A toy company wants a battery walking robot for children from five years: an armed warrior with a pistol in its right hand and a shield in its left. Set down on a smooth floor and switched on, it must walk forward with legs that visibly swing in turn, flash lamps and play sounds. Between walks it is posed by hand, so the arms must stay where they are put. Children will hold a leg while it walks, pull the arms and lift the toy by its head. Nothing may break, overheat or trap a finger.

It is a cheap product, sold in a window box in the pose in which it stands. It is used indoors, in dry or damp rooms. Parents change the cells and need no other access.

The maker is a toy factory with moulding, painting, printing, sewing and assembly shops and a toolroom. Local suppliers offer turned, stamped, die-cast, sintered and wire parts, motors, electronics and packaging.

| Target | Value |
|---|---|
| Yearly volume | 100,000 |
| Size in the boxed pose | at most 330 high, 180 wide, 210 mm deep |
| Mass with cells | at most 650 g |
| Supply | household cells, 4.5 V; about 2 W walking |
| Play on one set of cells | at least 3 h |
| Walking speed | at least 30 mm/s |
| Standing, arms in any pose | on a slope of 7.5° |
| Arm movement | shoulder at least 80°, elbow at least 30° |
| Carried in the hands | left 25 g, right 15 g |
| Child's pull on either hand | 20 N |
| Sideways push on a foot | 20 N |
| Pull on the cell cover | 50 N |
| Standards | EN 71-1, EN 62115 |

---

### What a child does to it

I plan for a weight of 5.5 N. The fist sits up to 100 mm from the shoulder and 60 mm from the elbow, so a 20 N pull gives 2 N m and 1.2 N m there. A 20 N push at the foot, 119 mm below the hip, gives 2.4 N m. A leg held fast must stop the walk without harm.

### Walking without lifting a foot

| Choice | Alternative | Why it loses |
|---|---|---|
| Feet that shuffle on one-way rollers | Feet that lift | The feet are 54 mm wide and stand 32 mm off centre. With one lifted, the centre of mass lies outside the other, so the body would have to lean. |
| Leg and parallel link | Rigid ankle | A 5.2° swing would lift one end of the 69 mm wheelbase by 6 mm. |
| Crown wheel and three spur stages | Worm and one spur stage | At about 40 % efficiency the crank gets 0.033 N m, not 0.05. |
| Upright motor | Motor lying across | It is 37 mm long with its shaft, so the 21 mm case would have to grow out over both cranks. |
| Rubber friction rings in the arms | Click teeth | They hold only in steps. |
| AA cells | C or AAA cells | Three C cells add about 135 g and break the mass limit. AAA cells hold about 1 Ah: 1 / 0.45 = 2.2 h. |

Two cranks half a turn apart swing the legs in opposition. Each has a 3 mm throw and works in a slotted rocker 33 mm above the link's hip. The swing is asin(3/33) = 5.2° each way, which is 20 mm at the end of a 110 mm leg. The leg and link pivots are offset by the same 22 and 3.5 mm at top and bottom, so the sole stays level.

Each foot has a free front roller and a rear roller with a tyre, a 16-tooth ratchet wheel and a pawl. One foot locks and pushes the body while the other rolls ahead. A turn of the crank gives 40 mm, less up to one ratchet pitch (2.4 mm) at each step: 35 mm.

The ratchets let the rollers turn forward, so on a 7.5° slope that it faces the toy would roll off with 5.5 × 0.13 = 0.72 N. A spring on each rear axle therefore presses the roller against its saddle with 1.6 N/mm × 2.8 mm = 4.5 N. Dry, at a friction of 0.2 and a radius of 1.7 mm, the two ends brake with 2 × 0.2 × 4.5 × 1.7 = 3.1 N mm. That is 0.51 N at the 6 mm tyre and 1.0 N for both feet; at a friction of 0.15 it is still 0.77 N. Speed, play time and, with both arms forward, the tyres' grip on the slope must be tested with these brakes.

### 104 to 1 in a 21 mm case

A 130-size motor runs best at 6,200 rpm and 0.8 mN m. I want about one step cycle a second, so the train is 24/8 × 30/10 × 32/10 × 36/10 = 103.7. At 60 % efficiency the crank gets 0.8 × 103.7 × 0.6 = 50 N mm at 60 rpm.

The need is smaller. At mid-stroke the free foot runs 20 mm per radian of crank. With the whole weight on a 7.5° slope and 5 % rolling drag, 5.5 × (0.13 + 0.05) × 20 = 20 N mm. The free foot's brake adds 0.51 × 20 = 10 N mm, which makes 30.

The rockers run 14.4 to 17.4 mm from the middle, so the case between them is 21 mm wide. Acetal and nylon gears alternate, so that no gear meshes with its own material.

### When a leg is held

The output gear turns freely on the crankshaft. It drives through four ridges and a sprung disc on the shaft's square. With the disc on the ridges' tips the spring is compressed 3.0 mm, at 5.8 N/mm: 17 N. I estimate slip at 0.11 N m, still to be tested. The motor stalls at about 3.2 mN m × 103.7 × 0.5 = 0.17 N m, so the clutch slips first. If the motor itself jams on fresh cells, it draws 0.8 A and opens its own resettable fuse, which trips at 0.7 A. Below 0.7 / 0.8 × 4.5 = 3.9 V it may not, nor while the clutch slips, when the whole toy takes 0.6 A. The heat in motor and clutch has to be worked out for both cases; if it is too much, the board must time the motor out. A 0.75 A fuse at the plus contact covers everything else.

### Hips that survive a sideways push

Both legs hang on one 4 mm rod and both links on a second. If one rod takes the whole 2,380 N mm, the stress is 2,380 / 6.28 = 380 MPa. Plain heading steel would bend. Steel treated as for class 10.9 yields near 940 MPa. Ledges in the pelvis hold the ends of the legs' rod.

The link is ABS like the leg. A nylon link growing 0.7 % in damp air would be 0.8 mm longer, and over the 22 mm between the pivots the trunk would lean 2°.

### Arms that stay put

An O-ring squeezed from 1.8 to 1.5 mm in each shoulder holds an estimated 0.3 N m. The arm needs about 0.57 N × 61 mm = 0.035 N m. A pull of 20 N overcomes the ring and brings two lugs against rigid stops, which also protect the lamp wires from being wound up. Each lug takes about 2,000 / (2 × 12.3) = 81 N on 8 × 2.3 mm: 4.4 MPa in shear.

The arms hang 2.5° outward. That moves the fist out by 4.4 mm, so the thumb passes the thigh.

### Cells, lamps and wires

Three AA cells lie in the back, where they balance the deep breast and the pistol. The door has two hooks and a captive M2.5 screw in a brass insert. The slide switch breaks the plus lead.

The wires to head and arms pass through the neck and the hollow shoulder pegs. One pair goes on through the right elbow and grip to the pistol. The legs carry none. All leads but the short one from the fuse to the switch end in plugs on one board, and the back's leads have a loop of slack so that it can lie open beside the trunk.

### What each piece is made of

At 100,000 a year, moulds pay for every plastic piece. Shells split so that nearly every half pulls straight off, mostly with 1.6 mm walls and 1.2° draft. Most edges where the mould's halves shut on each other lean 3°. Both legs use the same two halves, which saves a pair of moulds.

| Pieces | Material | Process |
|---|---|---|
| Trunk, pelvis, head, limbs, feet, pistol, shield, trim, cell door, gear case, links, switch strap | ABS | injection moulding; gold and silver pieces painted |
| Lenses, gems, barrel, belly dome | PC | injection moulding |
| Motor pinion, second and output gears, cranks, rollers | acetal | injection moulding |
| Crown and third gears, clutch disc, pawls | PA6 | injection moulding |
| Elbow links | PA6-GF30 | injection moulding |
| Tyres | TPE | injection moulding |
| Hip rods | 23MnB4 | headed, hardened, zinc plated |
| Crankshaft | C10C | headed, knurled, zinc plated |
| Contacts | brass C260 | stamped, plated |
| Cell springs; clutch and brake springs | spring steel; stainless 304 | coiled |
| Board | FR4 | etched, parts placed |

The motor, speaker, switch, fuse, lamps, cells, plugs, sockets, wire sleeves, pins, O-rings, insert and 44 screws are bought.

### Building and opening it

1. Fill the gear case, close it and press on the second crank.
2. Build each leg with its foot and slide it onto the rods.
3. Set the trunk's front, with trim and board, on the gear case. Add the pelvis's front.
4. Lay in the wired arms and head.
5. Plug in from behind, then close the trunk with six screws and the pelvis with two.
6. Glue in the shield, fit the cells and screw on the door.

A repairer reaches the board through the trunk's back. The fists and trim are glued and do not come apart.

### Against the brief

| Target | Verdict |
|---|---|
| Size | Met: 298 × 163 × 187 mm against 330 × 180 × 210 |
| Mass | Met by estimate: 520 to 560 g against 650; to be weighed |
| Supply, power | 4.5 V met; 4.5 × 0.45 A = 2.0 W, to be tested |
| Play time | 1.8 Ah / 0.45 A = 4 h, to be tested |
| Speed | 35 mm/s by calculation with full ratchet loss; play in the joints and tired cells take more, so to be tested |
| Slope | Facing downhill, the brakes hold an estimated 1.0 N against 0.72, if the tyres grip. It tips at an estimated 8.7° at worst, arms hanging; both to be tested |
| Arm movement | Shoulders 90° against 80°: met. Elbows 37° against 30°: met on the right; on the left only with the arm raised, since the shield meets the leg |
| Carried loads | Rings hold an estimated 0.3 N m against 0.035 at the shoulder, and 0.1 against 0.02 at the elbow; to be tested |
| 20 N on a hand | Lugs 4.4 MPa, elbow link 33 MPa in the plane of its swing; a sideways pull on it to be worked out, whole arm to be tested |
| 20 N on a foot | Rod 380 of 940 MPa; moulded seats to be tested |
| 50 N on the cover | About 25 N on the screw and 17 N on the upper hook, 16 MPa there; to be tested |
| Lift by the head | The rim in the neck's groove bears the weight at rest: 5.5 × 2 / (28 × 1.6² / 6) = 0.9 MPa; jerks to be tested |
| Trapped fingers | Not shown: gaps at hips, ankles and arms must be worked out over their whole travel |
| Overheating | Open for a held leg and for tired cells, as told above |
| Lamps, sounds | Places and wires are drawn, but the board has only its sockets yet: its circuit must be laid out, then tested |
| Damp rooms | Links grow with the legs, and rods and crankshaft are plated; brakes, nylon gears and pins to be tested damp |
| Standards | To be tested |
| Volume, cost | Moulding suits the volume; cost not worked out |

One miss I don't accept as it stands; the model still has the long shield:

- The shield keeps the left elbow from straightening while that arm hangs. One short enough to clear the leg would end about at the fist and change the warrior's look, so the buyer must say before the shield's mould is made: is it wanted, or is 37° with the arm raised enough?

I accept these weak spots:
- The toy tips backward first, because of the cells.
- The pawls fall by their own weight, so dirt or grease can hold them up.
- With all play taken up, the last gear stage keeps an estimated contact ratio of only 1.18.
- The shoulder stops are rigid, and I expect them to bear no more than about 70 N at the fist.
- Forty-four screws cost assembly time.

design.py (build123d, millimetres) builds the pieces and their assembly, and ends with product, the parts list, where each made piece names the folder of its shop programs. Its other words: bodies: what moves as one, the first standing still; joins: how the copies of a body hold; joints: a tree, each at 0 in the pose drawn; holds_by: the pair that keeps a setting, or hand, or load; stops: copies that meet at the end of a range; loops: pins that close a linkage; couples: gears, screws, belts and cables; followers: pushed along until they touch; rolls: how it runs on the floor; cables: drawn only; order: each copy with the way it comes from, and how far; show: about six seconds of the product at work; set: formed after fitting; along: threaded on before the wire is fixed; yearly: how many are made in a year; spec: the ratings, loads, sizes and flows of such a product; drives: what moves each axis; tools: tool points with their payload. Part 1 of 4:

FILE: design.py
"""Battery walking robot: a moulded warrior that shuffles on one-way rollers, with lamps and sound."""

import math
from bisect import bisect
from functools import cache
from itertools import accumulate

from build123d import *


# ---------------------------------------------------------------- skeleton
LEG_X = 32  # centre of each leg and foot
ANKLE = (16, 26)  # y, z of the ankle pin
LEG_LENGTH = 110  # hip to ankle, and the parallel link's length
LINK_FOOT = (-6, 22.5)  # y, z of the parallel link's pin in the foot
ROCKER = 33  # link's hip to the crankshaft
THROW = 3  # crank radius: 20 mm of stroke at the foot
WAIST_Z = 150  # origin of the trunk's pieces
SHOULDER_X, SHOULDER_Z = 59.5, 57  # pod's centre, above the waist
ARM_CANT = 2.5  # the arms hang outward by this angle, so that the thumbs pass the thighs
UPPER_ARM = 40  # shoulder to elbow
ELBOW_BEND = 42
LIFT, SHOULDER_TRAVEL = {1: 4, -1: 44}, 90  # how far the left (1) and right (-1) arm are raised, and can be
HEAD_Y, HEAD_Z = -2, 85  # neck's axis, and the chin above the waist
HIP = (ANKLE[0], ANKLE[1] + LEG_LENGTH)
LINK_HIP = (LINK_FOOT[0], LINK_FOOT[1] + LEG_LENGTH)

# ---------------------------------------------------------------- mouldings and fasteners
WALL, RIB = 1.6, 1.2
COVE, ROOT = WALL / 2, WALL / 4  # radii in the inside corners between walls; at the roots of ribs
DRAFT, PIN_DRAFT, SHUT_OFF = 1.2, 0.6, 3  # degrees on walls; on bosses and ribs; on edges along which the mould's halves shut
PLAY = 0.1  # a side, between pieces that nest
RUN, LOOSE = 0.2, 0.25  # on the diameter: a moulded hole that runs on steel; on a moulded pin
GLUE = 0.05  # under trim
LEAD_IN, MOUTH = 0.2, 0.5  # chamfers: at sockets and pilot holes; at bores that are threaded on a rod or pin
SPIGOT, SEAT = 1, 2.5  # a boss enters its mate; the screw's head bears this far behind the joint
STRAY = 0.2  # how far a boss may lie off its socket, in a half shell that another boss locates
BIG = dict(d=2.6, length=8, head=4.9, high=2.2, pilot=2.1, boss=5, well=5.3, tube=7.7)  # tapping screw 2.6 x 8
SMALL = dict(d=2.2, length=6.5, head=4.2, high=1.8, pilot=1.7, boss=4.4, well=4.5, tube=6.7)  # tapping screw 2.2 x 6.5
ROD, PIN, AXLE = 4, 3, 2  # steel rods of the hips; pins of the links; of gears and rollers
LED_HOLE = 3.1  # takes a 3 mm lamp

# Sketch planes: SIDE has (y, z) and rises to +x, FRONT has (x, z) and rises to the front, PLAN has (x, y).
SIDE, FRONT, PLAN = Plane.YZ, Plane.XZ, Plane.XY


def tan(angle):
    return math.tan(math.radians(angle))


def polar(radius, angle, centre=(0, 0)):
    return centre[0] + radius * math.cos(math.radians(angle)), centre[1] + radius * math.sin(math.radians(angle))


def rect(u0, u1, v0, v1, radius=0):
    return [(u0, v0, radius), (u1, v0, radius), (u1, v1, radius), (u0, v1, radius)]


def flipped(points):
    return [(-p[0], *p[1:]) for p in reversed(points)]


def both(half):
    """A symmetric outline from its right half."""
    return half + flipped([p for p in half if p[0]])


def turned(points, angle, to=(0, 0)):
    return [(*polar(math.hypot(p[0], p[1]), angle + math.degrees(math.atan2(p[1], p[0])), to), *p[2:]) for p in points]


def outline(points, inset=0.0):
    """A closed wire through corners (u, v) or (u, v, radius), moved in by inset."""
    spots = [Vector(p[0], p[1]) for p in points]
    turn = math.copysign(1, sum(a.cross(b).Z for a, b in zip(spots, spots[1:] + spots[:1])))
    corners = []
    for k, (spot, point) in enumerate(zip(spots, points)):
        come, go = (spot - spots[k - 1]).normalized(), (spots[(k + 1) % len(spots)] - spot).normalized()
        inward = Vector(-come.Y - go.Y, come.X + go.X) * turn
        tip = spot + inward * (inset / (1 + come.dot(go)))
        if len(point) < 3 or not point[2]:
            corners.append((tip,))
            continue
        radius = max(point[2] - inset * math.copysign(1, come.cross(go).Z * turn), 0.2)
        half = math.acos(come.dot(go)) / 2
        leg = radius * math.tan(half)
        corners.append((tip - come * leg, tip + (go - come).normalized() * radius * (1 / math.cos(half) - 1), tip + go * leg))
    edges = []
    for corner, following in zip(corners, corners[1:] + corners[:1]):
        if len(corner) == 3:
            edges.append(Edge.make_three_point_arc(*corner))
        edges.append(Edge.make_line(corner[-1], following[0]))
    return Wire(edges)


def pad(points, plane, base, top, edge=0.0, inset=0.0, draft=DRAFT):
    """An outline drawn from base to top with draft, its far edge rounded."""
    wires = [plane * Pos(0, 0, h) * outline(points, inset + abs(h - base) * tan(draft)) for h in (base, top)]
    solid = Solid.make_loft(wires, ruled=True)
    if edge > 0.05:
        solid = solid.fillet(edge, [e for e in solid.edges() if abs(plane.to_local_coords(e @ 0.5).Z - top) < 1e-4])
    return solid


def flared(points, plane, base, top, edge=0.0, inset=0.0):
    """An opening in a half shell's rim: it clears a pad of that outline, and its flanks lean enough for the mould's halves to shut on them."""
    return pad(points, plane, base, top, edge, inset - abs(top - base) * (tan(SHUT_OFF) - tan(DRAFT)), SHUT_OFF)


def shell_pad(points, plane, high, edge, inset=0.0, base=0.0, draft=DRAFT):
    """A half shell's outside; with inset, its room, which runs out past the parting."""
    side = math.copysign(1, high - base)
    return pad(points, plane, base - side * (inset > 0), high - side * inset, max(edge - inset, 0), inset, draft)


def pillow(low, high, plane, base, top, inset=0.0, full=2.5):
    """A cushion that swells from one outline at base to a smaller one at top; with inset, its room."""
    side = math.copysign(1, top - base)
    base, top, wires = base - side * 0.5 * (inset > 0), top - side * inset, []
    for k in range(9):
        across, up = math.cos(k * math.pi / 16), math.sin(k * math.pi / 16)
        size = (across**full + up**full) ** (1 / full)
        share = 0.92 * (1 - across / size) + 0.08 * up / size
        points = [[a + (b - a) * share for a, b in zip(p, q)] for p, q in zip(low, high)]
        wires.append(plane * Pos(0, 0, base + (top - base) * up / size) * outline(points, inset))
    return Solid.make_loft(wires)


def post(at, d, plane, base, top, draft=PIN_DRAFT):
    """A round boss or core pin, d across at base and narrowing toward top."""
    foot = Plane(plane.from_local_coords((*at, base)), plane.x_dir, plane.z_dir * math.copysign(1, top - base))
    high = abs(top - base)
    return Solid.make_cone(d / 2, d / 2 - high * tan(draft), high, foot) if draft else Solid.make_cylinder(d / 2, high, foot)


def lathe(profile, plane=PLAN, at=(0, 0), start=0, arc=360):
    """A profile of (radius, height) corners, turned about the plane's normal."""
    face = Rot(0, 0, start) * (Plane.XZ * Face(outline(profile)))
    return plane * Pos(*at) * Solid.revolve(face, arc, Axis.Z)


def mouth(at, d, plane, face, side):
    """The lead-in of a bore that opens to that side of a face."""
    return post(at, d + 2 * MOUTH + 0.2, plane, face + side * 0.1, face - side * (MOUTH + 0.2), 45)


def block(x0, x1, y0, y1, z0, z1):
    return Solid.make_box(abs(x1 - x0), abs(y1 - y0), abs(z1 - z0), Plane((min(x0, x1), min(y0, y1), min(z0, z1))))


def section(v, u0, u1, high, full, base):
    """Half a rounded section at v: u0 to u1 wide at the parting, leaning in for draft. full: 2 an ellipse, 4 nearly square."""
    middle, half, rise = (u0 + u1) / 2, (u1 - u0) / 2, high - base
    lean = 0.035 * abs(rise)
    turns = [k * math.pi / 400 for k in range(401)]
    ups = [math.sin(t) ** (2 / full) if 0 < k < 400 else 0 for k, t in enumerate(turns)]
    fine = [Vector(middle + (half - lean * up) * math.copysign(abs(math.cos(t)) ** (2 / full), math.cos(t)), v, base + rise * up) for t, up in zip(turns, ups)]
    run = [0, *accumulate((b - a).length for a, b in zip(fine, fine[1:]))]
    spots = [(bisect(run, s := run[-1] * k / 14) - 1, s) for k in range(1, 14)]
    points = [fine[0], *(fine[i] + (fine[i + 1] - fine[i]) * ((s - run[i]) / (run[i + 1] - run[i])) for i, s in spots), fine[-1]]
    ways = [Vector(-lean, 0, way * rise).normalized() * (run[-1] / 14) for way in (1, -1)]
    return Wire([Edge.make_spline(points, ways, parameters=list(range(15)), scale=False), Edge.make_line(fine[-1], fine[0])])


def even(rows, count=18):
    """Rows at even steps, on curves that pass through the given ones and never overshoot them."""
    steps = [math.hypot(b[0] - a[0], max(abs(q - p) for p, q in zip(a[1:4], b[1:4]))) for a, b in zip(rows, rows[1:])]
    rates = [[(q - p) / h for p, q in zip(a, b)] for a, b, h in zip(rows, rows[1:], steps)]
    slopes = [rates[0], *([2 * p * q / (p + q) if p * q > 0 else 0 for p, q in zip(a, b)] for a, b in zip(rates, rates[1:])), rates[-1]]
    out = []
    for i in range(count):
        s, k = i * sum(steps) / (count - 1), 0
        while k < len(steps) - 1 and s > steps[k]:
            s, k = s - steps[k], k + 1
        t, h = s / steps[k], steps[k]
        out.append([(1 + 2 * t) * (1 - t) ** 2 * a + t * (1 - t) ** 2 * h * p + t * t * (3 - 2 * t) * b + t * t * (t - 1) * h * q
                    for a, b, p, q in zip(rows[k], rows[k + 1], slopes[k], slopes[k + 1])])
    return out


def hull(rows, plane, side=1, inset=0.0):
    """A sculpted half body, lofted through rows (v, u0, u1, high, full). With inset, a body that far under its surface."""
    rows, wires = even(rows), []
    for k, (v, u0, u1, high, full) in enumerate(rows):
        a, b = rows[max(k - 1, 0)], rows[min(k + 1, len(rows) - 1)]
        slopes = [way * (b[i] - a[i]) / (b[0] - a[0]) for i, way in ((1, -1), (2, 1), (3, 1))]
        along = -sum(s / math.hypot(1, s) for s in slopes) / 3
        left, right, down = (inset * (math.hypot(1, s) + along * s) for s in slopes)
        wires.append(plane * section(v - inset * along, u0 + left, u1 - right, side * (high - down), full, -side * (inset > 0.2)))
    return Solid.make_loft(wires)


def prism(points, plane, base, top, inset=0.0):
    return Solid.extrude(plane * Pos(0, 0, base) * Face(outline(points, inset)), plane.z_dir * (top - base))


def one(*shapes):
    """The union of shapes."""
    return shapes[0].fuse(*shapes[1:]) if shapes[1:] else shapes[0]


def join(*shapes):
    add(list(shapes), clean=False)


def cut(*shapes):
    add(list(shapes), clean=False, mode=Mode.SUBTRACT)


def creases(body, wall, way):
    """The sharp edges of a body that lie on a wall: its ridges (way 1) or its inside corners (-1)."""
    sides, box = {}, wall.bounding_box()
    for face in body.faces():
        for edge in face.edges():
            if all(low - 0.01 < v < high + 0.01 for low, v, high in zip(box.min, edge @ 0.5, box.max)):
                sides.setdefault(edge, []).append((face.normal_at(edge @ 0.5), edge % 0.5))
    return [edge for edge, pair in sides.items()
            if len(pair) == 2 and way * pair[0][0].cross(pair[1][0]).dot(pair[0][1]) > 0.5 and wall.distance_to(edge @ 0.5) < 0.001]


def coved(room, radius, *walls):
    """A shell's room less its walls, ribs or bosses, with the corners rounded in which they meet the shell."""
    for wall in walls:
        room = one(*[part.fillet(radius, creases(part, wall, 1)) for part in room.cut(wall).solids()])
    return room


def rooted(body, radius, rib):
    """A body with a rib whose root is rounded."""
    body = body.fuse(rib).solid()
    return body.fillet(radius, creases(body, rib, -1))


def boss(at, plane, side, reach, screw, joint=0.0):
    """The boss that a screw bites into: from its spigot out to reach on that side."""
    return post(at, screw["boss"], plane, joint - side * (SPIGOT - PLAY), side * reach, -PIN_DRAFT)


def spigot(at, plane, side, screw, joint=0.0):
    """The boss's end, where it stands out past the parting."""
    return post(at, screw["boss"], plane, joint - side * (SPIGOT - PLAY), side * 1.5, -PIN_DRAFT)


def pilot(at, plane, side, reach, screw, joint=0.0):
    """The hole that the screw taps, with a lead-in at the boss's end."""
    r, end, deep = screw["pilot"] / 2 + 0.02, PLAY - SPIGOT, reach - side * joint
    profile = [(0, end - 0.1), (r + LEAD_IN + 0.1, end - 0.1), (r, end + LEAD_IN), (r - (deep - end) * tan(PIN_DRAFT), deep), (0, deep)]
    return lathe([(u, joint + side * h) for u, h in profile], plane, at)


def tube(at, plane, side, reach, screw, joint=0.0, inset=0.0):
    """The wall round a screw's well, from the joint out to reach on that side."""
    return post(at, screw["tube"] - 2 * inset, plane, joint + side * 3 * inset, side * reach, -PIN_DRAFT)


def well(at, plane, side, reach, screw, joint=0.0, stray=0.0, toward=None):
    """The well for the head and driver, the clearance hole, and the socket for the mating boss, which may stray all round, or in a slot toward a point."""
    deep, clear, socket = abs(side * reach - joint), screw["d"] / 2 + PLAY + stray, screw["boss"] / 2 + PLAY / 2
    seat, steps = screw["well"] / 2, [(LEAD_IN + 0.1, -0.1), (0, LEAD_IN), (0, SPIGOT - PLAY)]
    entry = [(clear, -0.1)] if toward else [*[(socket + stray + more, h) for more, h in steps], (clear, SPIGOT - PLAY)]
    profile = [(0, -0.1), *entry, (clear, SEAT), (seat, SEAT), (seat + deep * tan(PIN_DRAFT), deep), (0, deep)]
    hole = lathe([(r, joint + side * h) for r, h in profile], plane, at)
    if not toward:
        return hole
    way = math.degrees(math.atan2(toward[1] - at[1], toward[0] - at[0]))
    slot = turned(rect(-socket - stray, socket + stray, -socket, socket, socket - 2 * PLAY), way, at)
    return hole + Solid.make_loft([plane * Pos(0, 0, joint + side * h) * outline(slot, -more) for more, h in steps], ruled=True)


def locating(at, close, slotted):
    """One close socket locates a half shell, and a slot that points to it keeps it from turning; its other sockets are wide."""
    return dict(stray=STRAY * (at != close), toward=close if at == slotted else None)


def screw_place(at, plane, side, joint=0.0):
    """Where the screw stands whose well opens to that side."""
    return Location(Plane(plane.from_local_coords((*at, joint + side * SEAT)), plane.x_dir, plane.z_dir * side))


# ---------------------------------------------------------------- feet (origin on the floor, in the leg's centre plane)
SOLE_Z, SEAM_Z, FOOT_TOP = 1.5, 7.5, 26
TOE_Y, HEEL_Y = -52, 40
FOOT = both([(29, TOE_Y, 22), (21.5, HEEL_Y, 14)])
FOOT_CROWN = both([(12.5, -35.5, 4), (15, 33, 9)])
POCKET_Z = 17  # floor of the pocket that takes the ankle block
BLOCK_HALF, BLOCK_TOP, BLOCK_FRONT, BLOCK_BACK = 11.2, 62, -34, 25
BLOCK = [(BLOCK_FRONT - 0.3, 10), (BLOCK_FRONT + 0.2, 49, 50), (-11, 68), (16, 68), (BLOCK_BACK - 0.5, 36, 10), (BLOCK_BACK + 0.1, 10)]  # its front is an arc about the ankle
BLOCK_EDGE, SWELL_HALF, SWELL_TOP = 1.5, 13, 34
BLOCK_SWELL = rect(-SWELL_HALF, SWELL_HALF, 6, 22, 1.5)
CHEEK_NOTCH = [(-7, 30), (11, POCKET_Z + 0.4, 7), (24, POCKET_Z + 0.4, 6), (28, 30)]
BLOCK_SCREWS, BLOCK_BOSS_TOP = [(0, -28), (0, 5.5)], 27  # the rear one takes the leg's pull, beside the ankle
SOLE_SCREWS = [(0, -21), (0, 14)]
ROLLER_R, FRONT_AXLE_Y, WHEELBASE = 6, -44, 69  # it stands on 10 degrees with the pistol forward, on 8.7 with both arms hanging
REAR_AXLE_Y = FRONT_AXLE_Y + WHEELBASE
ROLLER_HALF, SADDLE_X, AXLE_LENGTH = 8, 8.3, 22
BRAKE_END = -4.7  # the rear roller's hub ends here, and leaves room for its brake's spring
# 4.5 N on the roller: both feet together hold 1.0 N at the floor, against 0.72 on a slope of 7.5 degrees.
BRAKE_SPRING = dict(wire=0.4, outer=4, active_coils=3, free_length=6.5, fitted_length=SADDLE_X - PLAY + BRAKE_END)
TYRE_SEAT, TYRE_BORE, TYRE_HALF = 8.4, 7.7, 3
RATCHET_R, RATCHET_DEPTH, RATCHET_TEETH, RATCHET_WIDE, RATCHET_VALLEY = 5, 0.8, 16, 3.6, 70
PAWL_WIDE, PAWL_GAP = 2.4, 1  # its finger, and the gap to the tyre: twice the end floats of roller and pawl
PAWL_X, PAWL_AT = TYRE_HALF + PAWL_GAP + PAWL_WIDE / 2, (REAR_AXLE_Y + 9, 11.5)  # its finger, and y, z of its pivot
PAWL, PAWL_LIFT = [(-7.42, -1.54), (0, -1.3), (0, 1.3), (-6.9, 1.2, 0.8)], 18
SADDLES = [(FRONT_AXLE_Y, ROLLER_R), (REAR_AXLE_Y, ROLLER_R), PAWL_AT]
DECK = PLAN.offset(SEAM_Z)
ANKLE_BORE, LINK_PIN_LENGTH = 8.2, 22  # the block turns on the leg's two trunnions


@cache
def foot_body(inset=0.0):
    return pillow(FOOT, FOOT_CROWN, PLAN, SEAM_Z, FOOT_TOP, inset, full=2.5)


def foot_dents(grow=0.0):
    """The pocket for the ankle block, and the notch in which the leg's cheeks swing."""
    half = BLOCK_HALF + PLAY
    plan = both([(half, BLOCK_FRONT - 0.3, BLOCK_EDGE), (half, BLOCK_BACK + PLAY, BLOCK_EDGE * (grow > 0))])
    pocket = pad(plan, PLAN, POCKET_Z - grow, 32, inset=-grow, draft=-PIN_DRAFT)
    pocket = pocket.fillet(COVE + grow, pocket.faces().sort_by(Axis.Z)[0].edges())
    swell = pad(BLOCK_SWELL, PLAN, POCKET_Z - grow + PLAY * (grow > 0), 32, inset=-grow - PLAY, draft=-PIN_DRAFT)
    return [pocket, swell, prism(CHEEK_NOTCH, SIDE, -35, 35, -grow)]


def make_foot():
    """The foot's upper shell, with ribs that shut the axles into the sole, and one that keeps the pawl from tipping over."""
    lifted = outline(turned(PAWL, -PAWL_LIFT, PAWL_AT)).bounding_box().max.Y
    stop = pad(rect(PAWL_X - RIB / 2, PAWL_X + RIB / 2, BLOCK_BACK - 1, PAWL_AT[0] - 4), PLAN, lifted, 30, draft=-PIN_DRAFT)
    keepers = [pad(rect(s * SADDLE_X, s * (SADDLE_X + RIB), y - 2, y + 2), PLAN, z + AXLE / 2 + PLAY / 2, 30, draft=-PIN_DRAFT) for y, z in SADDLES
               for s in (1, -1)]
    pocket, swell, notch = foot_dents(WALL)
    room = coved(coved(foot_body(WALL), COVE, pocket), ROOT, notch)
    with BuildPart() as foot:
        join(foot_body())
        cut(*foot_dents())
        cut(coved(room, ROOT, *[boss(at, DECK, 1, 25, BIG) for at in SOLE_SCREWS]).cut(swell, *keepers, stop))
        join(*[spigot(at, DECK, 1, BIG) for at in SOLE_SCREWS], *[k & block(-20, 20, -60, 60, 0, SEAM_Z + 1) for k in keepers[:4]])
        cut(*[pilot(at, DECK, 1, 7.5, BIG) for at in SOLE_SCREWS])
        cut(*[post(at, BIG["d"] + 2 * PLAY, PLAN, POCKET_Z - 3, POCKET_Z + 1, 0) for at in BLOCK_SCREWS])
    return foot.part


def sole_body(inset=0.0):
    return shell_pad(FOOT, PLAN, SOLE_Z, 2.5, inset, SEAM_Z)


def make_sole():
    """A tray with a window for each roller, and saddles for their axles and the pawl."""
    floor = SOLE_Z + WALL
    with BuildPart() as sole:
        join(sole_body())
        cut(sole_body(WALL).cut(*[tube(at, DECK, -1, 7, BIG) for at in SOLE_SCREWS]))
        for y, z in SADDLES:
            join(*[pad(rect(s * (SADDLE_X - PLAY), s * (AXLE_LENGTH / 2 + 1.3), y - 2.4, y + 2.4), PLAN, floor - 0.5, z + AXLE / 2, draft=PIN_DRAFT)
                   for s in (1, -1)])
            cut(prism(rect(y - (AXLE + RUN) / 2, y + (AXLE + RUN) / 2, z - (AXLE + PLAY) / 2, z + 5, 1), SIDE, -AXLE_LENGTH / 2 - PLAY, AXLE_LENGTH / 2 + PLAY))
        cut(*[block(x, 7.2, y - 5.7, y + 5.7, 0, floor + 0.5) for x, y in ((-7, FRONT_AXLE_Y), (-TYRE_HALF - 0.5, REAR_AXLE_Y))])
        cut(*[well(at, DECK, -1, 7, BIG) for at in SOLE_SCREWS])
    return sole.part


def bore_profile(d, low, high):
    """A running bore, drafted from its middle to both ends, as the inner side of a profile from high to low."""
    middle = (low + high) / 2
    wider = (high - middle) * tan(PIN_DRAFT)
    return [(d / 2 + wider, high), (d / 2, middle), (d / 2 + wider, low)]


def make_roller():
    """The free front roller: rim, web and hub.."""
    side = [(2.1, ROLLER_HALF), (2.3, 0.8), (4.3, 0.8), (4.5, 5), (ROLLER_R - 0.06, 5)]
    with BuildPart() as roller:
        join(lathe([*[(r, -h) for r, h in side], (ROLLER_R, 0), *side[::-1], *bore_profile(AXLE + RUN, -ROLLER_HALF, ROLLER_HALF)], SIDE))
    return roller.part


def make_ratchet_roller():
    """The rear roller: a seat for the tyre beside a ratchet wheel that turns forward only.."""
    pitch = 360 / RATCHET_TEETH
    teeth = [p for k in range(RATCHET_TEETH) for a in [RATCHET_VALLEY + k * pitch]
             for p in (polar(RATCHET_R - RATCHET_DEPTH, a), polar(RATCHET_R, a), polar(RATCHET_R, a + 3))]
    hub = [(2.1, BRAKE_END), (2.2, -TYRE_HALF), (TYRE_SEAT / 2 - 0.13, -TYRE_HALF), (TYRE_SEAT / 2 - 0.02, TYRE_HALF + 1), (2.2, TYRE_HALF + 1),
           (2.1, ROLLER_HALF)]
    with BuildPart() as roller:
        with BuildSketch(SIDE.offset(TYRE_HALF)):
            Polygon(*teeth, align=None)
            Circle(2, mode=Mode.SUBTRACT)
        extrude(amount=RATCHET_WIDE)
        join(lathe([*hub, *bore_profile(AXLE + RUN, BRAKE_END, ROLLER_HALF)], SIDE))
    return roller.part


def make_tyre():
    """Stretched onto the rear roller, between its ratchet wheel and the edge of the sole's window.."""
    with BuildPart() as tyre:
        with BuildSketch(SIDE):
            Circle(ROLLER_R)
            Circle(TYRE_BORE / 2, mode=Mode.SUBTRACT)
        extrude(amount=TYRE_HALF, both=True)
    return tyre.part


def make_pawl():
    """Lies on the ratchet wheel by its own weight, ungreased."""
    with BuildPart() as pawl:
        join(lathe([(0, -10.8), (AXLE / 2 - 0.05, -10.8), (AXLE / 2 - 0.05, -ROLLER_HALF), (1.6, -ROLLER_HALF), (1.75, PAWL_X), (1.7, ROLLER_HALF),
                    (AXLE / 2 - 0.05, ROLLER_HALF), (AXLE / 2 - 0.05, 10.8), (0, 10.8)], SIDE))
        join(prism(PAWL, SIDE, PAWL_X - PAWL_WIDE / 2, PAWL_X + PAWL_WIDE / 2))
    return pawl.part


def block_body(inset=0.0):
    over = float(inset > 0)
    return prism(BLOCK, SIDE, -15, 15, inset) & pad(rect(-BLOCK_HALF, BLOCK_HALF, -45, 40), PLAN, POCKET_Z - over, BLOCK_TOP + over, inset=inset,
                                                    draft=PIN_DRAFT)


def block_bores(side):
    """Through one wall of the block: the ankle's bearing with its lead-in, and the hole for the link's pin."""
    return [post(ANKLE, ANKLE_BORE, SIDE, side * 8.5, side * 21, 0) + mouth(ANKLE, ANKLE_BORE, SIDE, side * (SWELL_HALF - PLAY), side),
            post(LINK_FOOT, PIN + RUN, SIDE, side * 8.5, side * 21, 0)]


def block_shaft():
    """The room over the rear screw's boss, which parts the cross wall into two webs."""
    return post(BLOCK_SCREWS[1], BIG["boss"] + 0.6, PLAN, BLOCK_BOSS_TOP, BLOCK_TOP + 2, -SHUT_OFF)


def make_ankle_block():
    """Stands in the foot's pocket on two screws and carries both lower pivots; the parallel link comes in at its open top."""
    front, rear = BLOCK_SCREWS
    tie = pad(rect(-RIB / 2, RIB / 2, BLOCK_FRONT - 2, front[1]), PLAN, POCKET_Z + 1, 60, draft=-PIN_DRAFT)
    wall = pad(rect(-BLOCK_HALF, BLOCK_HALF, rear[1] - RIB / 2, rear[1] + RIB / 2), PLAN, POCKET_Z - 2, BLOCK_TOP + 2, draft=-PIN_DRAFT)
    rooms = [room.fillet(COVE, [e for e in room.edges() if abs((e @ 0.5).X) > 5 and POCKET_Z < (e @ 0.5).Z < BLOCK_TOP])
             for room in block_body(WALL).cut(wall).solids()]
    bosses = [post(at, BIG["boss"], PLAN, POCKET_Z, top, -PIN_DRAFT) for at, top in ((front, 60), (rear, BLOCK_BOSS_TOP + 1))]
    with BuildPart() as ankle:
        join(block_body())
        fillet([e for e in ankle.edges() if (e @ 0.5).Y < -15 and abs((e @ 0.5).X) > 5 and POCKET_Z + 1 < (e @ 0.5).Z < BLOCK_TOP - 0.1], BLOCK_EDGE)
        chamfer(ankle.faces().sort_by(Axis.Z)[0].edges(), MOUTH)  # leads it into the pocket, and clears the pocket's rounded corners
        join(pad(BLOCK_SWELL, PLAN, POCKET_Z, SWELL_TOP, 1, draft=PIN_DRAFT))
        cut(*[room.cut(*bosses, tie) for room in rooms], block_shaft())
        cut(*[post(at, BIG["pilot"] + 0.05, PLAN, POCKET_Z - 1, top) for at, top in ((front, POCKET_Z + 19), (rear, BLOCK_BOSS_TOP - 1.5))])
        cut(*block_bores(1), *block_bores(-1))
    return ankle.part


# ---------------------------------------------------------------- legs (origin as the foot's); both legs are alike
CUFF_Z = 57
LEG = [(CUFF_Z - 2, -27.5, 28, 17.5, 3.4), (65, -25.5, 26.5, 17, 3.4), (78, -21.5, 22, 14.5, 3.2), (90, -17.5, 17, 12, 3), (97, -16.5, 17, 12, 3),
       (108, -17, 19.5, 13.2, 3.2), (117, -16.5, 21.5, 13.2, 3.4), (122, -14.5, 21, 11.8, 3.4), (124.5, -10.5, 17, 8, 3.4)]
CUFF_GROOVES = (60.5, 64)
THIGH_NECK, NECK_HALF = [(-13, 112, 3.5), (18, 112, 3.5), (20.4, 129.5, 3.5), (-13, 129.5, 3.5)], 10.3
THIGH_WINDOW = rect(-6.1, 6.1, -6.7, 7.5, 3.4)  # about the link's hip
HIP_LUG, LUG_HALF = [(5, 121, 2.8), (17.5, 121, 2.8), (22, 141.5, 4.5), (10.5, 141.5, 4.5)], 8  # inside the pelvis
HIP_HUB, HIP_HALF = 7, 8.5  # the hip hub and its ends
CHEEK, CHEEK_IN, CHEEK_OUT = [(-10, 61.5, 3), (15.5, 9.5, 7), (24.5, 26, 12), (20, 61.5, 3)], 13.3, 19
CHEEK_PANEL = [(9.5, 52), (16, 52), (17.5, 37), (13, 37)]
CHEEK_LINE = [(-5.5, 57.6), (5, 57.6), (8, 54.6), (16.3, 54.6), (18.3, 57.6), (18.3, 58.4), (16, 55.1), (8.2, 55.1), (5.2, 58.1), (-5.5, 58.1)]
CHEEK_RIBS, CHEEK_RIB_LENGTH = (107, 93), 48  # ways from the ankle up into the shin
ANKLE_RING, ANKLE_RING_HOLE, ANKLE_RING_X = 11.5, 6.5, 21
ANKLE_CORE_X = 9  # the trunnion that the screw bites into is hollow from the ring to here
LEG_SCREWS = [(8, 80), (8, 99), (8, 116)]
KNEE_Z, KNEE_BACK, KNEE_PEGS, KNEE_PEG, KNEE_WALL, KNEE_EDGE = 90.5, 13.8, (79, 101), 3, 1.4, 1.3
KNEE = both([(7.2, 69.6, 2.8), (9.6, KNEE_Z, 20), (7.8, 112, 2.8)])
KNEE_RIDGE = [(0, 61), (-25.2, 61), (-26.5, KNEE_Z, 3), (-18.8, 122), (0, 122)]


@cache
def leg_body(inset=0.0):
    return hull(LEG, SIDE, 1, inset)


def under_cuff(high=25, drop=0.0):
    return pad(rect(-40, 40, 0, CUFF_Z - drop), SIDE, -2, high, draft=PIN_DRAFT)


def leg_bodies(inset=0.0):
    return [leg_body(inset) - under_cuff(drop=inset / 4), shell_pad(THIGH_NECK, SIDE, NECK_HALF, 2.5, inset),
            shell_pad(HIP_LUG, SIDE, LUG_HALF, 2, inset), shell_pad(CHEEK, SIDE, CHEEK_OUT, 2, inset)]


def leg_openings():
    """The mouth under the cuff, the window in the thigh for the link's hub, and the holes for the knee plate's pegs."""
    window = pad(turned(THIGH_WINDOW, 0, LINK_HIP), SIDE, -2, 14, draft=SHUT_OFF)
    return [under_cuff(CHEEK_IN, -0.05), window, *[post((0, z), KNEE_PEG + PLAY, FRONT, 12, 30, 0) for z in KNEE_PEGS]]


def leg_half(screwed):
    """One side of a leg: thigh, shin and ribbed ankle cheek. The trunnions of both cheeks meet in the ankle block, and a screw ties them."""
    studs = [(tube if screwed else boss)(at, SIDE, 1, 18, BIG) for at in LEG_SCREWS]
    hubs = [pad(rect(HIP[0] - 9, HIP[0] + 9, HIP[1] - HIP_HUB / 2, HIP[1] + 9), SIDE, -2, 12, draft=-PIN_DRAFT),
            post(ANKLE, 9, SIDE, CHEEK_IN - 4, 20, -PIN_DRAFT)]
    ribs = [pad(turned(rect(0, CHEEK_RIB_LENGTH, s * 1.2, s * (1.2 + RIB)), way, ANKLE), SIDE, CHEEK_IN + 0.2, 20, draft=-PIN_DRAFT)
            for way, s in zip(CHEEK_RIBS, (1, -1))]
    grooves = [pad(rect(-40, 40, z - 0.2, z + 0.2), SIDE, -1, 22, draft=-PIN_DRAFT) for z in CUFF_GROOVES]
    shin, neck, lug, cheek = leg_bodies()
    with BuildPart() as leg:
        join(shin)
        cut(*[g - leg_body(0.4) for g in grooves])
        join(neck, cheek)
        join(lug)
        join(post(HIP, HIP_HUB, SIDE, LUG_HALF - 1, HIP_HALF), post(ANKLE, ANKLE_RING, SIDE, CHEEK_OUT - 1.5, ANKLE_RING_X, 3))
        cut(one(*leg_bodies(WALL)).cut(*studs, *hubs, *ribs))
        cut(*leg_openings(), pad(CHEEK_PANEL, SIDE, CHEEK_OUT - 0.6, 21, draft=-10), prism(CHEEK_LINE, SIDE, CHEEK_OUT - 0.4, 21))
        join(tube(ANKLE, SIDE, 1, CHEEK_IN + 1, BIG))
        cut(post(HIP, ROD + RUN, SIDE, HIP_HALF + PLAY, -1, -PIN_DRAFT), mouth(HIP, ROD + RUN, SIDE, HIP_HALF, 1),
            post(ANKLE, ANKLE_RING_HOLE, SIDE, CHEEK_OUT - 1.5, 25, -3))
        if screwed:
            cut(*[well(at, SIDE, 1, 20, BIG, **locating(at, ANKLE, LEG_SCREWS[-1])) for at in (*LEG_SCREWS, ANKLE)])
        else:
            join(*[spigot(at, SIDE, 1, BIG) for at in (*LEG_SCREWS, ANKLE)])
            cut(*[pilot(at, SIDE, 1, 9.5, BIG) for at in LEG_SCREWS], pilot(ANKLE, SIDE, 1, ANKLE_CORE_X - WALL, BIG),
                post(ANKLE, BIG["well"], SIDE, ANKLE_CORE_X, 20, -PIN_DRAFT))
    return leg.part


def opposite(shape, about=SIDE):
    """The mirror image, as a piece of its own."""
    with BuildPart() as image:
        join(shape.mirror(about))
    return image.part


def make_leg_screw_half():
    return leg_half(True)


def make_leg_boss_half():
    return opposite(leg_half(False))


def knee_body(inset=0.0, edge=0.0):
    """Two faces that meet in a ridge at the knee, their rim rounded by edge."""
    body = pad(KNEE, FRONT, KNEE_BACK - inset, 30, inset=inset + 0.3, draft=2) & prism(KNEE_RIDGE, SIDE, -15, 15, inset)
    rim = [e for f in body.faces() if f.normal_at().Y < -0.9 for e in f.edges()]
    return body.fillet(edge, [e for e in rim if sum(e.is_same(other) for other in rim) == 1]) if edge else body


@cache
def whole_leg(inset=0.0):
    return [leg_body(inset), leg_body(inset).mirror(SIDE)]


def make_knee_plate():
    """A hollow cap that sits on the leg's front, on two pegs."""
    with BuildPart() as knee:
        join(knee_body(edge=KNEE_EDGE))
        cut(pad(rect(-15, 15, KNEE_Z - 0.2, KNEE_Z + 0.2), FRONT, 17, 30, draft=-PIN_DRAFT) - knee_body(0.3))
        cut(knee_body(KNEE_WALL, KNEE_WALL / 2))
        for half in whole_leg(-GLUE):
            cut(half)
        join(*[post((0, z), KNEE_PEG, FRONT, front, tip) for z, front, tip in zip(KNEE_PEGS, (25.2, 22.8), (19, 14.5))])
    return knee.part


# ---------------------------------------------------------------- parallel link (origin at its hip)
LINK_WIDE, LINK_THICK, LINK_HUB, LINK_FOOT_HALF, LINK_END = 9, 3.6, 7.4, 8.8, 10.8
ROCKER_X, ROCKER_WIDE = (-17.6, -14.6), 10  # the rocker's faces, from the leg's centre plane
CRANK_PIN, SLOT_LEAD_IN = 3.6, 0.4
LINK_TUBE = both([(0, -5.6, 3.6), (4.8, 0), (0, 5.6, 3.6)])  # a diamond that leans, which drafts it for both halves of the mould; they shut along its ridges
LINK_TUBE_LEAN = (LINK_THICK / 2 - ROCKER_X[0]) / 2 * tan(SHUT_OFF)


def make_link():
    """Keeps the sole level and drives the leg: the crank pin works in the slot of its rocker. It springs if the leg is forced to its stop.
    It is of the leg's plastic, so that damp and heat leave both the same length."""
    inner, outer = ROCKER_X[0], LINK_THICK / 2
    half, foot = (CRANK_PIN + LOOSE) / 2, (0, -LEG_LENGTH)
    slot = rect(-half, half, ROCKER - THROW - 2.5, ROCKER + THROW + 2.5, 1.7)
    with BuildPart() as link:
        join(Solid.make_loft([SIDE * Pos(0, lean, x) * outline(LINK_TUBE) for x, lean in ((inner, LINK_TUBE_LEAN), (outer, -LINK_TUBE_LEAN))], ruled=True))
        join(*[pad(both([(LINK_HUB / 2 - 0.2, -LEG_LENGTH), (LINK_WIDE / 2, -LINK_TUBE_LEAN)]), SIDE, 0, s * outer) for s in (1, -1)])
        join(pad(both([(LINK_WIDE / 2, LINK_TUBE_LEAN), (ROCKER_WIDE / 2, 4), (ROCKER_WIDE / 2, ROCKER + 8, 4)]), SIDE, *ROCKER_X))
        join(post((0, 0), HIP_HUB - 0.2, SIDE, outer - 1, LINK_END), *[post(foot, LINK_HUB, SIDE, 0, s * LINK_FOOT_HALF) for s in (1, -1)])
        cut(pad(slot, SIDE, inner - 0.1, ROCKER_X[1] + 1, draft=-PIN_DRAFT), pad(slot, SIDE, inner - 0.1, inner + 0.6, inset=-SLOT_LEAD_IN - 0.1, draft=45))
        for at, d, low, high in (((0, 0), ROD, inner - 1, LINK_END + 1), (foot, PIN, -10, 10)):
            cut(lathe([(0, low), (0, high), *bore_profile(d + RUN, low, high)], SIDE, at))
        cut(mouth((0, 0), ROD + RUN, SIDE, inner, -1), *[mouth(foot, PIN + RUN, SIDE, s * LINK_FOOT_HALF, s) for s in (1, -1)])
    return link.part


HIP_ROD_LENGTH, HIP_ROD_CHAMFER, ROD_COLLAR, ROD_COLLAR_WIDE = 86, 0.5, 5.4, 2


def make_hip_rod():
    """Both legs, or both links, hang on one rod, whose collar is shut in the gear case. Alone it bears 40 N sideways on a foot.."""
    with BuildPart() as rod:
        Cylinder(ROD / 2, HIP_ROD_LENGTH)
        chamfer(rod.edges().filter_by(GeomType.CIRCLE), HIP_ROD_CHAMFER)
        Cylinder(ROD_COLLAR / 2, ROD_COLLAR_WIDE)
    return rod.part


# ---------------------------------------------------------------- gearbox (origin at the waist)
MODULE, TOOTH_SHIFT, TOOTH_THIN = 0.5, 0.3, 0.05
# On the diameter, and each way along the axis. With all play taken up, the last stage keeps a contact ratio of 1.18.
GEAR_PLAY, CRANK_PLAY = 0.1, 0.15
MOTOR_TEETH, CROWN_TEETH, PINION_TEETH, SECOND_TEETH, THIRD_TEETH, OUTPUT_TEETH = 8, 24, 10, 30, 32, 36
REDUCTION = CROWN_TEETH / MOTOR_TEETH * SECOND_TEETH * THIRD_TEETH * OUTPUT_TEETH / PINION_TEETH**3  # 104 to 1
THIRD_WAY, SECOND_WAY, CROWN_WAY = 0, 102, 162  # direction from each shaft to the one before it in the train


def centres(teeth):
    return MODULE * (teeth + PINION_TEETH) / 2


LEG_ROD, LINK_ROD = (HIP[0], HIP[1] - WAIST_Z), (LINK_HIP[0], LINK_HIP[1] - WAIST_Z)
CRANK_AT = (LINK_ROD[0], LINK_ROD[1] + ROCKER)
THIRD_AT = polar(centres(OUTPUT_TEETH), THIRD_WAY, CRANK_AT)
SECOND_AT = polar(centres(THIRD_TEETH), SECOND_WAY, THIRD_AT)
CROWN_AT = polar(centres(SECOND_TEETH), CROWN_WAY, SECOND_AT)
# Faces along x: each gear's two ends, and where its wheel meets its pinion. Teeth that must not mesh pass each other by 0.6 or more.
CROWN_X, SECOND_X, THIRD_X, OUTPUT_X = (-4.3, -2.85, 1.9), (-0.9, 1.5, 8.4), (2.1, 5.7, 8.2), (2.3, 5.1, 8.8)
CROWN_R, CROWN_FLANK_X, CROWN_FLANKS = (5.8, 6.7), (-2.5, -1.6), ((0.44, 0.19), (0.66, 0.09))  # half thickness at each flank's foot and tip
OUTPUT_HUB = 5
CLUTCH_D, CLUTCH_X, CLUTCH_WEB, RIDGE_R = 9.6, (-2.5, OUTPUT_X[0]), 1, (3.1, 4.3)  # the ridges lie outside the square's corners, and beyond its end
RIDGE_HIGH, RIDGE_TIP, RIDGE_FLANK = 0.7, 0.8, 50
SHAFT_D, SHAFT_LENGTH, SHAFT_CHAMFER, KNURL_LENGTH, SQUARE, SQUARE_X = 3, 26, 0.3, 4, 4, (-0.9, 1.1)
CRANK_HUB, CRANK_D, CRANK_X, CRANK_PIN_END = 6, 10, (OUTPUT_X[2], 11, 14.2), 18
# 17 N with the disc on the ridges' tips: the greased clutch slips at 0.11 N m, the motor stalls at 0.17.
CLUTCH_SPRING = dict(wire=0.7, outer=5.2, active_coils=4, free_length=8.6, fitted_length=CLUTCH_X[0] + CRANK_X[0])
GEAR_PIN_LENGTH, GEAR_BOSS = 20, 4.2
# Motor size 130.
MOTOR_D, MOTOR_FLATS, MOTOR_CAN, MOTOR_SHAFT, MOTOR_SHAFT_END = 20.1, 15.1, 25, 2, 10
MOTOR_BOSS, MOTOR_REAR_BOSS, MOTOR_TERMINALS = (6.15, 1.7), (10, 2.3), (8.5, 1.4, 4)
MOTOR_RIBS = (4, 16)  # the cradle's ribs, above the motor's face
PINION_LENGTH, PINION_BORE = 5, 1.9  # pressed on the shaft's knurl
MOTOR_Y, MOTOR_Z = CROWN_AT[0], CROWN_AT[1] + 3.8 + MOTOR_SHAFT_END
CASE_HALF, CASE_FRONT, CASE_BACK, CASE_TOP = 10.5, -18.7, 16.4, MOTOR_Z + MOTOR_CAN + WALL + 0.3
CASE = [(-11.5, -21.7, 3), (20.5, -21, 3), (20.5, -10, 3), (12, -3.5, 3), (CASE_BACK, 9, 6), (CASE_BACK, 47.5, 4), (5.8, 52, 2), (5.8, CASE_TOP, 2.8),
        (CASE_FRONT, CASE_TOP, 2.8), (CASE_FRONT, -4, 5)]
CASE_SCREWS = [(-11.5, 1), (5, 0.8), (9, 41.5)]
CASE_PEGS, CASE_PEG, CASE_PEG_END = (4, 64), 5, 22.5
ROD_BOSS, ROD_PLAY = 7.2, 0.15
ROD_BOSS_ENDS = [(LEG_ROD, LEG_X - HIP_HALF - 2 * PLAY), (LINK_ROD, LEG_X + ROCKER_X[0] - 2 * PLAY)]
SHELF, SHELF_END = rect(-15.5, 13, 27, 28.4), 28  # a roof over each crank and rocker, which keeps the wires out of them
PELVIS_SCREWS = [(0, -7.5), (0, -25.5)]
GEAR_ENDS = [(CROWN_AT, CROWN_X), (SECOND_AT, SECOND_X), (THIRD_AT, THIRD_X)]


def gear_face(teeth, shift):
    """Involute teeth of 20 degrees; the first points along the sketch's first axis."""
    pitch, press = MODULE * teeth / 2, math.radians(20)
    base, root, tip = pitch * math.cos(press), pitch + MODULE * (shift - 1.35), pitch + MODULE * (shift + (0.95 if shift > 0 else 1.1))
    low, involute = max(base, root), lambda a: math.tan(a) - a

    def half(r):
        return math.degrees((math.pi / 2 + 2 * shift * math.tan(press) - TOOTH_THIN / MODULE) / teeth + involute(press) - involute(math.acos(min(base / r, 1))))

    edges = []
    for k in range(teeth):
        a, b = 360 * k / teeth, 360 * (k + 1) / teeth
        up, down = ([polar(r, a + s * half(r)) for r in (low, (low + tip) / 2, tip)] for s in (-1, 1))
        floor = [down[0], *([polar(root, a + half(low)), polar(root, b - half(low))] if root < low else []), polar(low, b - half(low))]
        edges += [Edge.make_three_point_arc(*up), Edge.make_line(up[2], down[2]), Edge.make_three_point_arc(*down[::-1])]
        edges += [Edge.make_line(p, q) for p, q in zip(floor, floor[1:])]
    return Face(Wire(edges))


def toothed(teeth, low, high, plane=SIDE):
    """Pinions are shifted out and wheels in, so that no pinion is undercut."""
    return Solid.extrude(plane.offset(low) * gear_face(teeth, TOOTH_SHIFT if teeth <= PINION_TEETH else -TOOTH_SHIFT), plane.z_dir * (high - low))


def gear_bore(ends):
    return post((0, 0), AXLE + GEAR_PLAY, SIDE, ends[0] - 1, ends[2] + 1, 0)


def meshing(phase, teeth, way):
    """How far a pinion is turned to mesh with a wheel that is turned by phase and has it in the direction way."""
    return way + 180 - (180 - teeth * (way - phase)) / PINION_TEETH


CRANK_PHASE = 90  # the left pin stands up, the right one down: the feet are side by side
THIRD_PHASE = meshing(CRANK_PHASE, OUTPUT_TEETH, THIRD_WAY)
SECOND_PHASE = meshing(THIRD_PHASE, THIRD_TEETH, SECOND_WAY)
CROWN_PHASE = meshing(SECOND_PHASE, SECOND_TEETH, CROWN_WAY)
MOTOR_PHASE = 180 + (180 + CROWN_TEETH * (CROWN_PHASE - 90)) / MOTOR_TEETH


def make_motor_pinion():
    with BuildPart() as pinion:
        join(toothed(MOTOR_TEETH, 0, PINION_LENGTH, PLAN))
        Cylinder(PINION_BORE / 2, 3 * PINION_LENGTH, mode=Mode.SUBTRACT)
    return pinion.part


def make_crown_gear():
    """Face teeth for the motor's pinion, and the first spur pinion."""
    back, face, end = CROWN_X
    flanks = [both([(foot, face - 0.1), *zip((foot, tip), CROWN_FLANK_X)]) for foot, tip in CROWN_FLANKS]
    tooth = Solid.make_loft([Wire.make_polygon([(x, r, t) for t, x in flank]) for r, flank in zip(CROWN_R, flanks)], ruled=True)
    with BuildPart() as crown:
        join(post((0, 0), 2 * CROWN_R[1] + 0.2, SIDE, back, face, 0), toothed(PINION_TEETH, face, end))
        join(*[Rot(360 * k / CROWN_TEETH, 0, 0) * tooth for k in range(CROWN_TEETH)])
        cut(gear_bore(CROWN_X))
    return crown.part


def make_second_gear():
    with BuildPart() as gear:
        join(toothed(SECOND_TEETH, *SECOND_X[:2]), toothed(PINION_TEETH, *SECOND_X[1:]))
        cut(gear_bore(SECOND_X))
    return gear.part


def make_third_gear():
    with BuildPart() as gear:
        join(toothed(PINION_TEETH, *THIRD_X[:2]), toothed(THIRD_TEETH, *THIRD_X[1:]))
        cut(gear_bore(THIRD_X))
    return gear.part


def clutch_teeth(outer, inset=0.0):
    """Four radial ridges, pointing to -x."""
    tip, root = RIDGE_TIP / 2, RIDGE_TIP / 2 + RIDGE_HIGH * tan(RIDGE_FLANK)
    ridge = prism([(OUTPUT_X[0] - h, t) for t, h in both([(root, 0), (tip, RIDGE_HIGH)])], FRONT, RIDGE_R[0] + inset, outer, inset)
    return [Rot(90 * k, 0, 0) * ridge for k in range(4)]


def square(across, low, high):
    return block(low, high, -across / 2, across / 2, -across / 2, across / 2)


def make_output_gear():
    """Free on the crankshaft; it drives the clutch disc by its ridges, and the clutch's spring keeps it against the left crank's hub."""
    with BuildPart() as gear:
        join(toothed(OUTPUT_TEETH, *OUTPUT_X[:2]), post((0, 0), OUTPUT_HUB, SIDE, *OUTPUT_X[1:]), *clutch_teeth(RIDGE_R[1]))
        cut(post((0, 0), SHAFT_D + GEAR_PLAY, SIDE, 0, 10, 0))
    return gear.part


def make_clutch_disc():
    """Slides on the shaft's square; it rides out of the ridges against the spring if a leg is jammed."""
    with BuildPart() as disc:
        join(post((0, 0), CLUTCH_D, SIDE, *CLUTCH_X, 0))
        cut(*clutch_teeth(CLUTCH_D, -0.03), square(SQUARE + RUN, CLUTCH_X[0] + CLUTCH_WEB, 5), post((0, 0), SHAFT_D + 2 * RUN, SIDE, -5, 0, 0))
    return disc.part


def make_crankshaft():
    """Both ends are knurled for the cranks; the square collar drives."""
    with BuildPart() as shaft:
        with BuildSketch(SIDE):
            Circle(SHAFT_D / 2)
        extrude(amount=SHAFT_LENGTH / 2, both=True)
        chamfer(shaft.edges().filter_by(GeomType.CIRCLE), SHAFT_CHAMFER)
        join(square(SQUARE, *SQUARE_X))
    return shaft.part


def make_crank():
    """Pressed home on the shaft's knurl, in a jig that sets the two half a turn apart; its hub is the journal."""
    (hub, back, face), bore = CRANK_X, (SHAFT_D - 0.09) / 2
    with BuildPart() as crank:
        join(post((0, 0), CRANK_HUB, SIDE, hub, back, 0), post((0, 0), CRANK_D, SIDE, back, face, 1), post((THROW, 0), CRANK_PIN, SIDE, face, CRANK_PIN_END))
        chamfer(crank.faces().sort_by(Axis.X)[-1].edges(), 0.3)
        cut(lathe([(0, hub), (bore + LEAD_IN, hub), (bore, hub + LEAD_IN), (bore, SHAFT_LENGTH / 2), (0, SHAFT_LENGTH / 2)], SIDE))
    return crank.part


def coil(spring):
    with BuildPart() as wound:
        with BuildSketch():
            Circle(spring["outer"] / 2)
            Circle(spring["outer"] / 2 - spring["wire"], mode=Mode.SUBTRACT)
        extrude(amount=spring["fitted_length"])
    return wound.part


def make_clutch_spring():
    return coil(CLUTCH_SPRING)


def make_brake_spring():
    """On the rear axle, ungreased: it presses the roller against the far saddle, so that the toy doesn't roll downhill."""
    return coil(BRAKE_SPRING)


def make_motor_can():
    """The shaft points down from the front face; the terminals lie on the flat toward +x."""
    wide, high, long = MOTOR_TERMINALS
    with BuildPart() as can:
        with BuildSketch():
            Circle(MOTOR_D / 2)
            Rectangle(MOTOR_FLATS, MOTOR_D + 1, mode=Mode.INTERSECT)
        extrude(amount=MOTOR_CAN)
        fillet(can.faces().sort_by(Axis.Z)[0].edges(), 0.6)
        join(post((0, 0), MOTOR_BOSS[0], PLAN, 0, -MOTOR_BOSS[1], 0), post((0, 0), MOTOR_REAR_BOSS[0], PLAN, MOTOR_CAN, MOTOR_CAN + MOTOR_REAR_BOSS[1], 0))
        join(block(MOTOR_FLATS / 2, MOTOR_FLATS / 2 + high, -wide / 2, wide / 2, MOTOR_CAN - long, MOTOR_CAN))
        cut(post((0, 0), MOTOR_SHAFT + 0.04, PLAN, -5, MOTOR_CAN + 1.05, 0))
    return can.part


def make_motor_shaft():
    with BuildPart() as shaft:
        join(post((0, 0), MOTOR_SHAFT, PLAN, -MOTOR_SHAFT_END, MOTOR_CAN + 1, 0))
        chamfer(shaft.edges().group_by(Axis.Z)[0], 0.2)
    return shaft.part


def case_body(side, inset=0.0):
    return shell_pad(CASE, SIDE, side * CASE_HALF, COVE + WALL, inset)


def case_notches():
    """Seats for the motor's two bosses, and the way for the pelvis's upper screw."""
    return [post((0, MOTOR_Y), MOTOR_BOSS[0] + PLAY, PLAN, MOTOR_Z - 3, MOTOR_Z + 1, 0),
            post((0, MOTOR_Y), MOTOR_REAR_BOSS[0] + PLAY, PLAN, CASE_TOP - 3, CASE_TOP + 3, 0),
            post(PELVIS_SCREWS[0], SMALL["boss"] + 0.55, FRONT, 0, 25, 0), post(PELVIS_SCREWS[0], SMALL["tube"] + 0.6, FRONT, 0, -25, 0)]

def case_half(side):
    """Half the gear case: seats for three pins and both hip rods, a greased bearing for a crank, the motor's cradle and a shelf for the wires."""
    inner = [post(at, GEAR_BOSS, SIDE, ends[1 + side] + side * GEAR_PLAY, side * 12, -PIN_DRAFT) for at, ends in GEAR_ENDS]
    inner += [post(at, ROD_BOSS - 0.2, SIDE, side * (ROD_COLLAR_WIDE / 2 + PLAY), side * 12, -PIN_DRAFT) for at, _ in ROD_BOSS_ENDS]
    inner += [block(side * (MOTOR_FLATS / 2 + 0.05), side * 12, MOTOR_Y - 5, MOTOR_Y + 5, MOTOR_Z + z, MOTOR_Z + z + RIB) for z in MOTOR_RIBS]
    ledge = pad(rect(CASE_FRONT - 1, 3, MOTOR_Z - 1.7, MOTOR_Z - 0.15), SIDE, 0, side * 12, draft=-PIN_DRAFT)
    room = coved(case_body(side, WALL), ROOT, ledge, *[(tube if side > 0 else boss)(at, SIDE, side, 12, BIG) for at in CASE_SCREWS])
    skin = side * (CASE_HALF - 1)
    with BuildPart() as case:
        join(rooted(case_body(side), ROOT, pad(SHELF, SIDE, skin, side * SHELF_END, draft=PIN_DRAFT)))
        join(*[post((0, z), CASE_PEG, FRONT, -CASE_FRONT - 1, CASE_PEG_END, 2) & block(0, side * 9, -30, 0, -9, 80) for z in CASE_PEGS])
        join(*[post(at, 4.4, SIDE, skin, side * 11.4) for at, _ in GEAR_ENDS], post(CRANK_AT, 9, SIDE, skin, side * (CRANK_X[1] - CRANK_PLAY)))
        join(*[post(at, ROD_BOSS, SIDE, side * (CASE_HALF - WALL - COVE), side * end) for at, end in ROD_BOSS_ENDS])
        cut(room.cut(*inner))
        if side < 0:  # the third pin's boss stands out past the parting, and keeps its gear off the output gear and the second wheel
            join(post(THIRD_AT, GEAR_BOSS, SIDE, THIRD_X[0] - GEAR_PLAY, side, -PIN_DRAFT))
        cut(*case_notches(), post(CRANK_AT, CRANK_HUB + CRANK_PLAY, SIDE, side * 8, side * 12, 0))
        cut(*[post(at, AXLE + 0.02 + 0.021 * (GEAR_PIN_LENGTH / 2 - side * ends[1 + side]), SIDE, ends[1 + side], side * (GEAR_PIN_LENGTH / 2 + PLAY))
              for at, ends in GEAR_ENDS])
        cut(*[post(at, ROD + ROD_PLAY, SIDE, side * (end + PLAY), -side, -PIN_DRAFT) for at, end in ROD_BOSS_ENDS],
            *[post(at, ROD_COLLAR + 0.4, SIDE, side * (ROD_COLLAR_WIDE / 2 + PLAY), -side, 0) for at, _ in ROD_BOSS_ENDS])
        if side > 0:
            cut(block(8, 12, MOTOR_Y - 5, MOTOR_Y + 5, MOTOR_Z + MOTOR_CAN - 5, MOTOR_Z + MOTOR_CAN + 0.05),
                *[well(at, SIDE, side, 12, BIG, **locating(at, *CASE_SCREWS[1:])) for at in CASE_SCREWS])
        else:
            join(*[spigot(at, SIDE, side, BIG) for at in CASE_SCREWS])
            cut(*[pilot(at, SIDE, side, 9, BIG) for at in CASE_SCREWS])
    return case.part


def make_gear_case():
    return case_half(-1)


def make_gear_case_lid():
    return case_half(1)


# ---------------------------------------------------------------- trunk (origin at the waist); side 1 is the front half, -1 the back
# Rows: z, half width, depth to the front, depth to the back, fullness
CHEST = [(34, 41.5, 44, 24, 4), (46, 42.7, 47, 24.5, 4), (56, 42.8, 46.3, 24.5, 3.9), (65, 42.5, 42, 24, 3.6), (72, 41, 35, 23, 3.1), (77, 37, 26, 20, 2.7),
         (80.3, 29, 15, 14, 2.4), (81.8, 15, 3, 3, 2.2)]
BELLY = [(-3.6, 35, 24.2, 26.5, 3.9), (5, 33, 24.1, 26.5, 4.1), (14, 30, 24, 26.5, 4), (22, 31.3, 27, 26.5, 3.7), (29, 34.5, 33, 26, 3.4),
         (38, 38, 38.5, 23, 3.4), (50, 38.8, 42.5, 20, 3.4)]
CHEST_EDGE, CHEST_EDGE_SLOPE = 36.5, 0.21  # the breast's lower edge, at the sides, and its rise toward the front
MIDRIFF, MIDRIFF_THICK = both([(0, 35.5, 25), (15, 33, 6), (22, 26.5, 2), (46, 27.5), (46, 49)]), 2
MIDRIFF_LINE = both([(0, 38.2, 28), (16, 35.6, 8), (23, 29.6), (23.3, 30.1), (16.2, 36.2, 8.6), (0, 38.8, 28.6)])
BAR_X, BAR_Z, BAR_D, BAR_ENDS = 31.5, 81.8, 8.4, {1: 14.5, -1: 6.5}
ROUNDEL, ROUNDEL_D, ROUNDEL_SLANT = (-24.5, 57), 18, 50
ROUNDEL_BARS = ((6, 0), (4, 3.4), (4, -3.4))  # half length, offset
BADGE = [(11, 50, 2), (32.5, 49, 2), (31, 62, 2), (14, 60.5, 5)]
TRUNK_SCREW_ROWS = [(32.2, 71.5, 0, 13), (19, 36.5, 16, 32), (23, 3, 0, 15)]  # x, z, joint and pilot's end
TRUNK_SCREWS = [((s * x, z), joint, deep) for x, z, joint, deep in TRUNK_SCREW_ROWS for s in (1, -1)]
TRUNK_LOCATORS = [at for at, _, _ in TRUNK_SCREWS[:2]]  # the pair between the shoulders and the neck
BEARING_X, SHOULDER_PEG, SHOULDER_PAD = (39.7, 43.7), 18, 26  # the shoulder's bearing
STOP_LUG, STOP_R, STOP_X, STOP_RIB = 4, (10.6, 14), 37.1, 3.4  # half width and reach of the shoulder's two lugs, and their stop ribs
NECK_D, NECK_GROOVE, NECK_KEY = 22, 18, rect(-3, 3, 78.6, 81)
DOME_AT, DOME_D, DOME_SEAT, DOME_LAMP_Y = (0, 28.8), 7.6, 39.3, 33
BOARD_W, BOARD_H, BOARD_T, BOARD_Y, BOARD_Z, BOARD_HOLE, BOARD_HOLE_X = 56, 19, 1.6, -30, 50, 2.4, 24.5
BOARD_SCREWS = [(s * BOARD_HOLE_X, BOARD_Z) for s in (1, -1)]
CHEVRON = both([(0, 48.8), (1.9, 50.5), (2.4, 57.5, 3), (14, 67.8, 24), (37, 67.8), (35, 73), (13, 72.6, 28), (0, 62.4)])
CHEVRON_TICKS = [(25, 70.2), (27.5, 70.2), (30, 70.2)]
CHEVRON_PEGS, BELLY_PEGS, TRIM_PEG = [(0, 58), (21, 70), (-21, 70)], [(8, 10), (-8, 10)], 2.4
# The bay takes three AA cells (IEC LR6, 14.5 x 50.5 at most)
CELL_D, CELL_LENGTH, CELL_PITCH, BAY_Z, BAY_HALF, BAY_FLOOR, BACK_Y = 14.3, 50.3, 14.8, 51.3, 28, 18.4, 33.1
CELL_Y, CELL_ZS = BAY_FLOOR + CELL_D / 2 + 0.1, [BAY_Z + k * CELL_PITCH for k in (-1, 0, 1)]
BAY = rect(-BAY_HALF, BAY_HALF, BAY_Z - 1.5 * CELL_PITCH, BAY_Z + 1.5 * CELL_PITCH)
PACK = both([(30, 26.6, 2.5), (38.7, 42, 3), (38.7, 76, 4.5)])
CONTACT_T, CONTACT_HIGH, CONTACT_HALF, TONGUE = 0.5, 11.5, 5, 4
CONTACT_X = BAY_HALF - CONTACT_T
END_CONTACTS, BRIDGES = [(-1, CELL_ZS[0]), (1, CELL_ZS[2])], [(1, BAY_Z - CELL_PITCH / 2), (-1, BAY_Z + CELL_PITCH / 2)]
CELL_SPRING = dict(wire=0.5, outer=4.8, active_coils=3, free_length=7.5, fitted_length=2 * CONTACT_X - CELL_LENGTH)
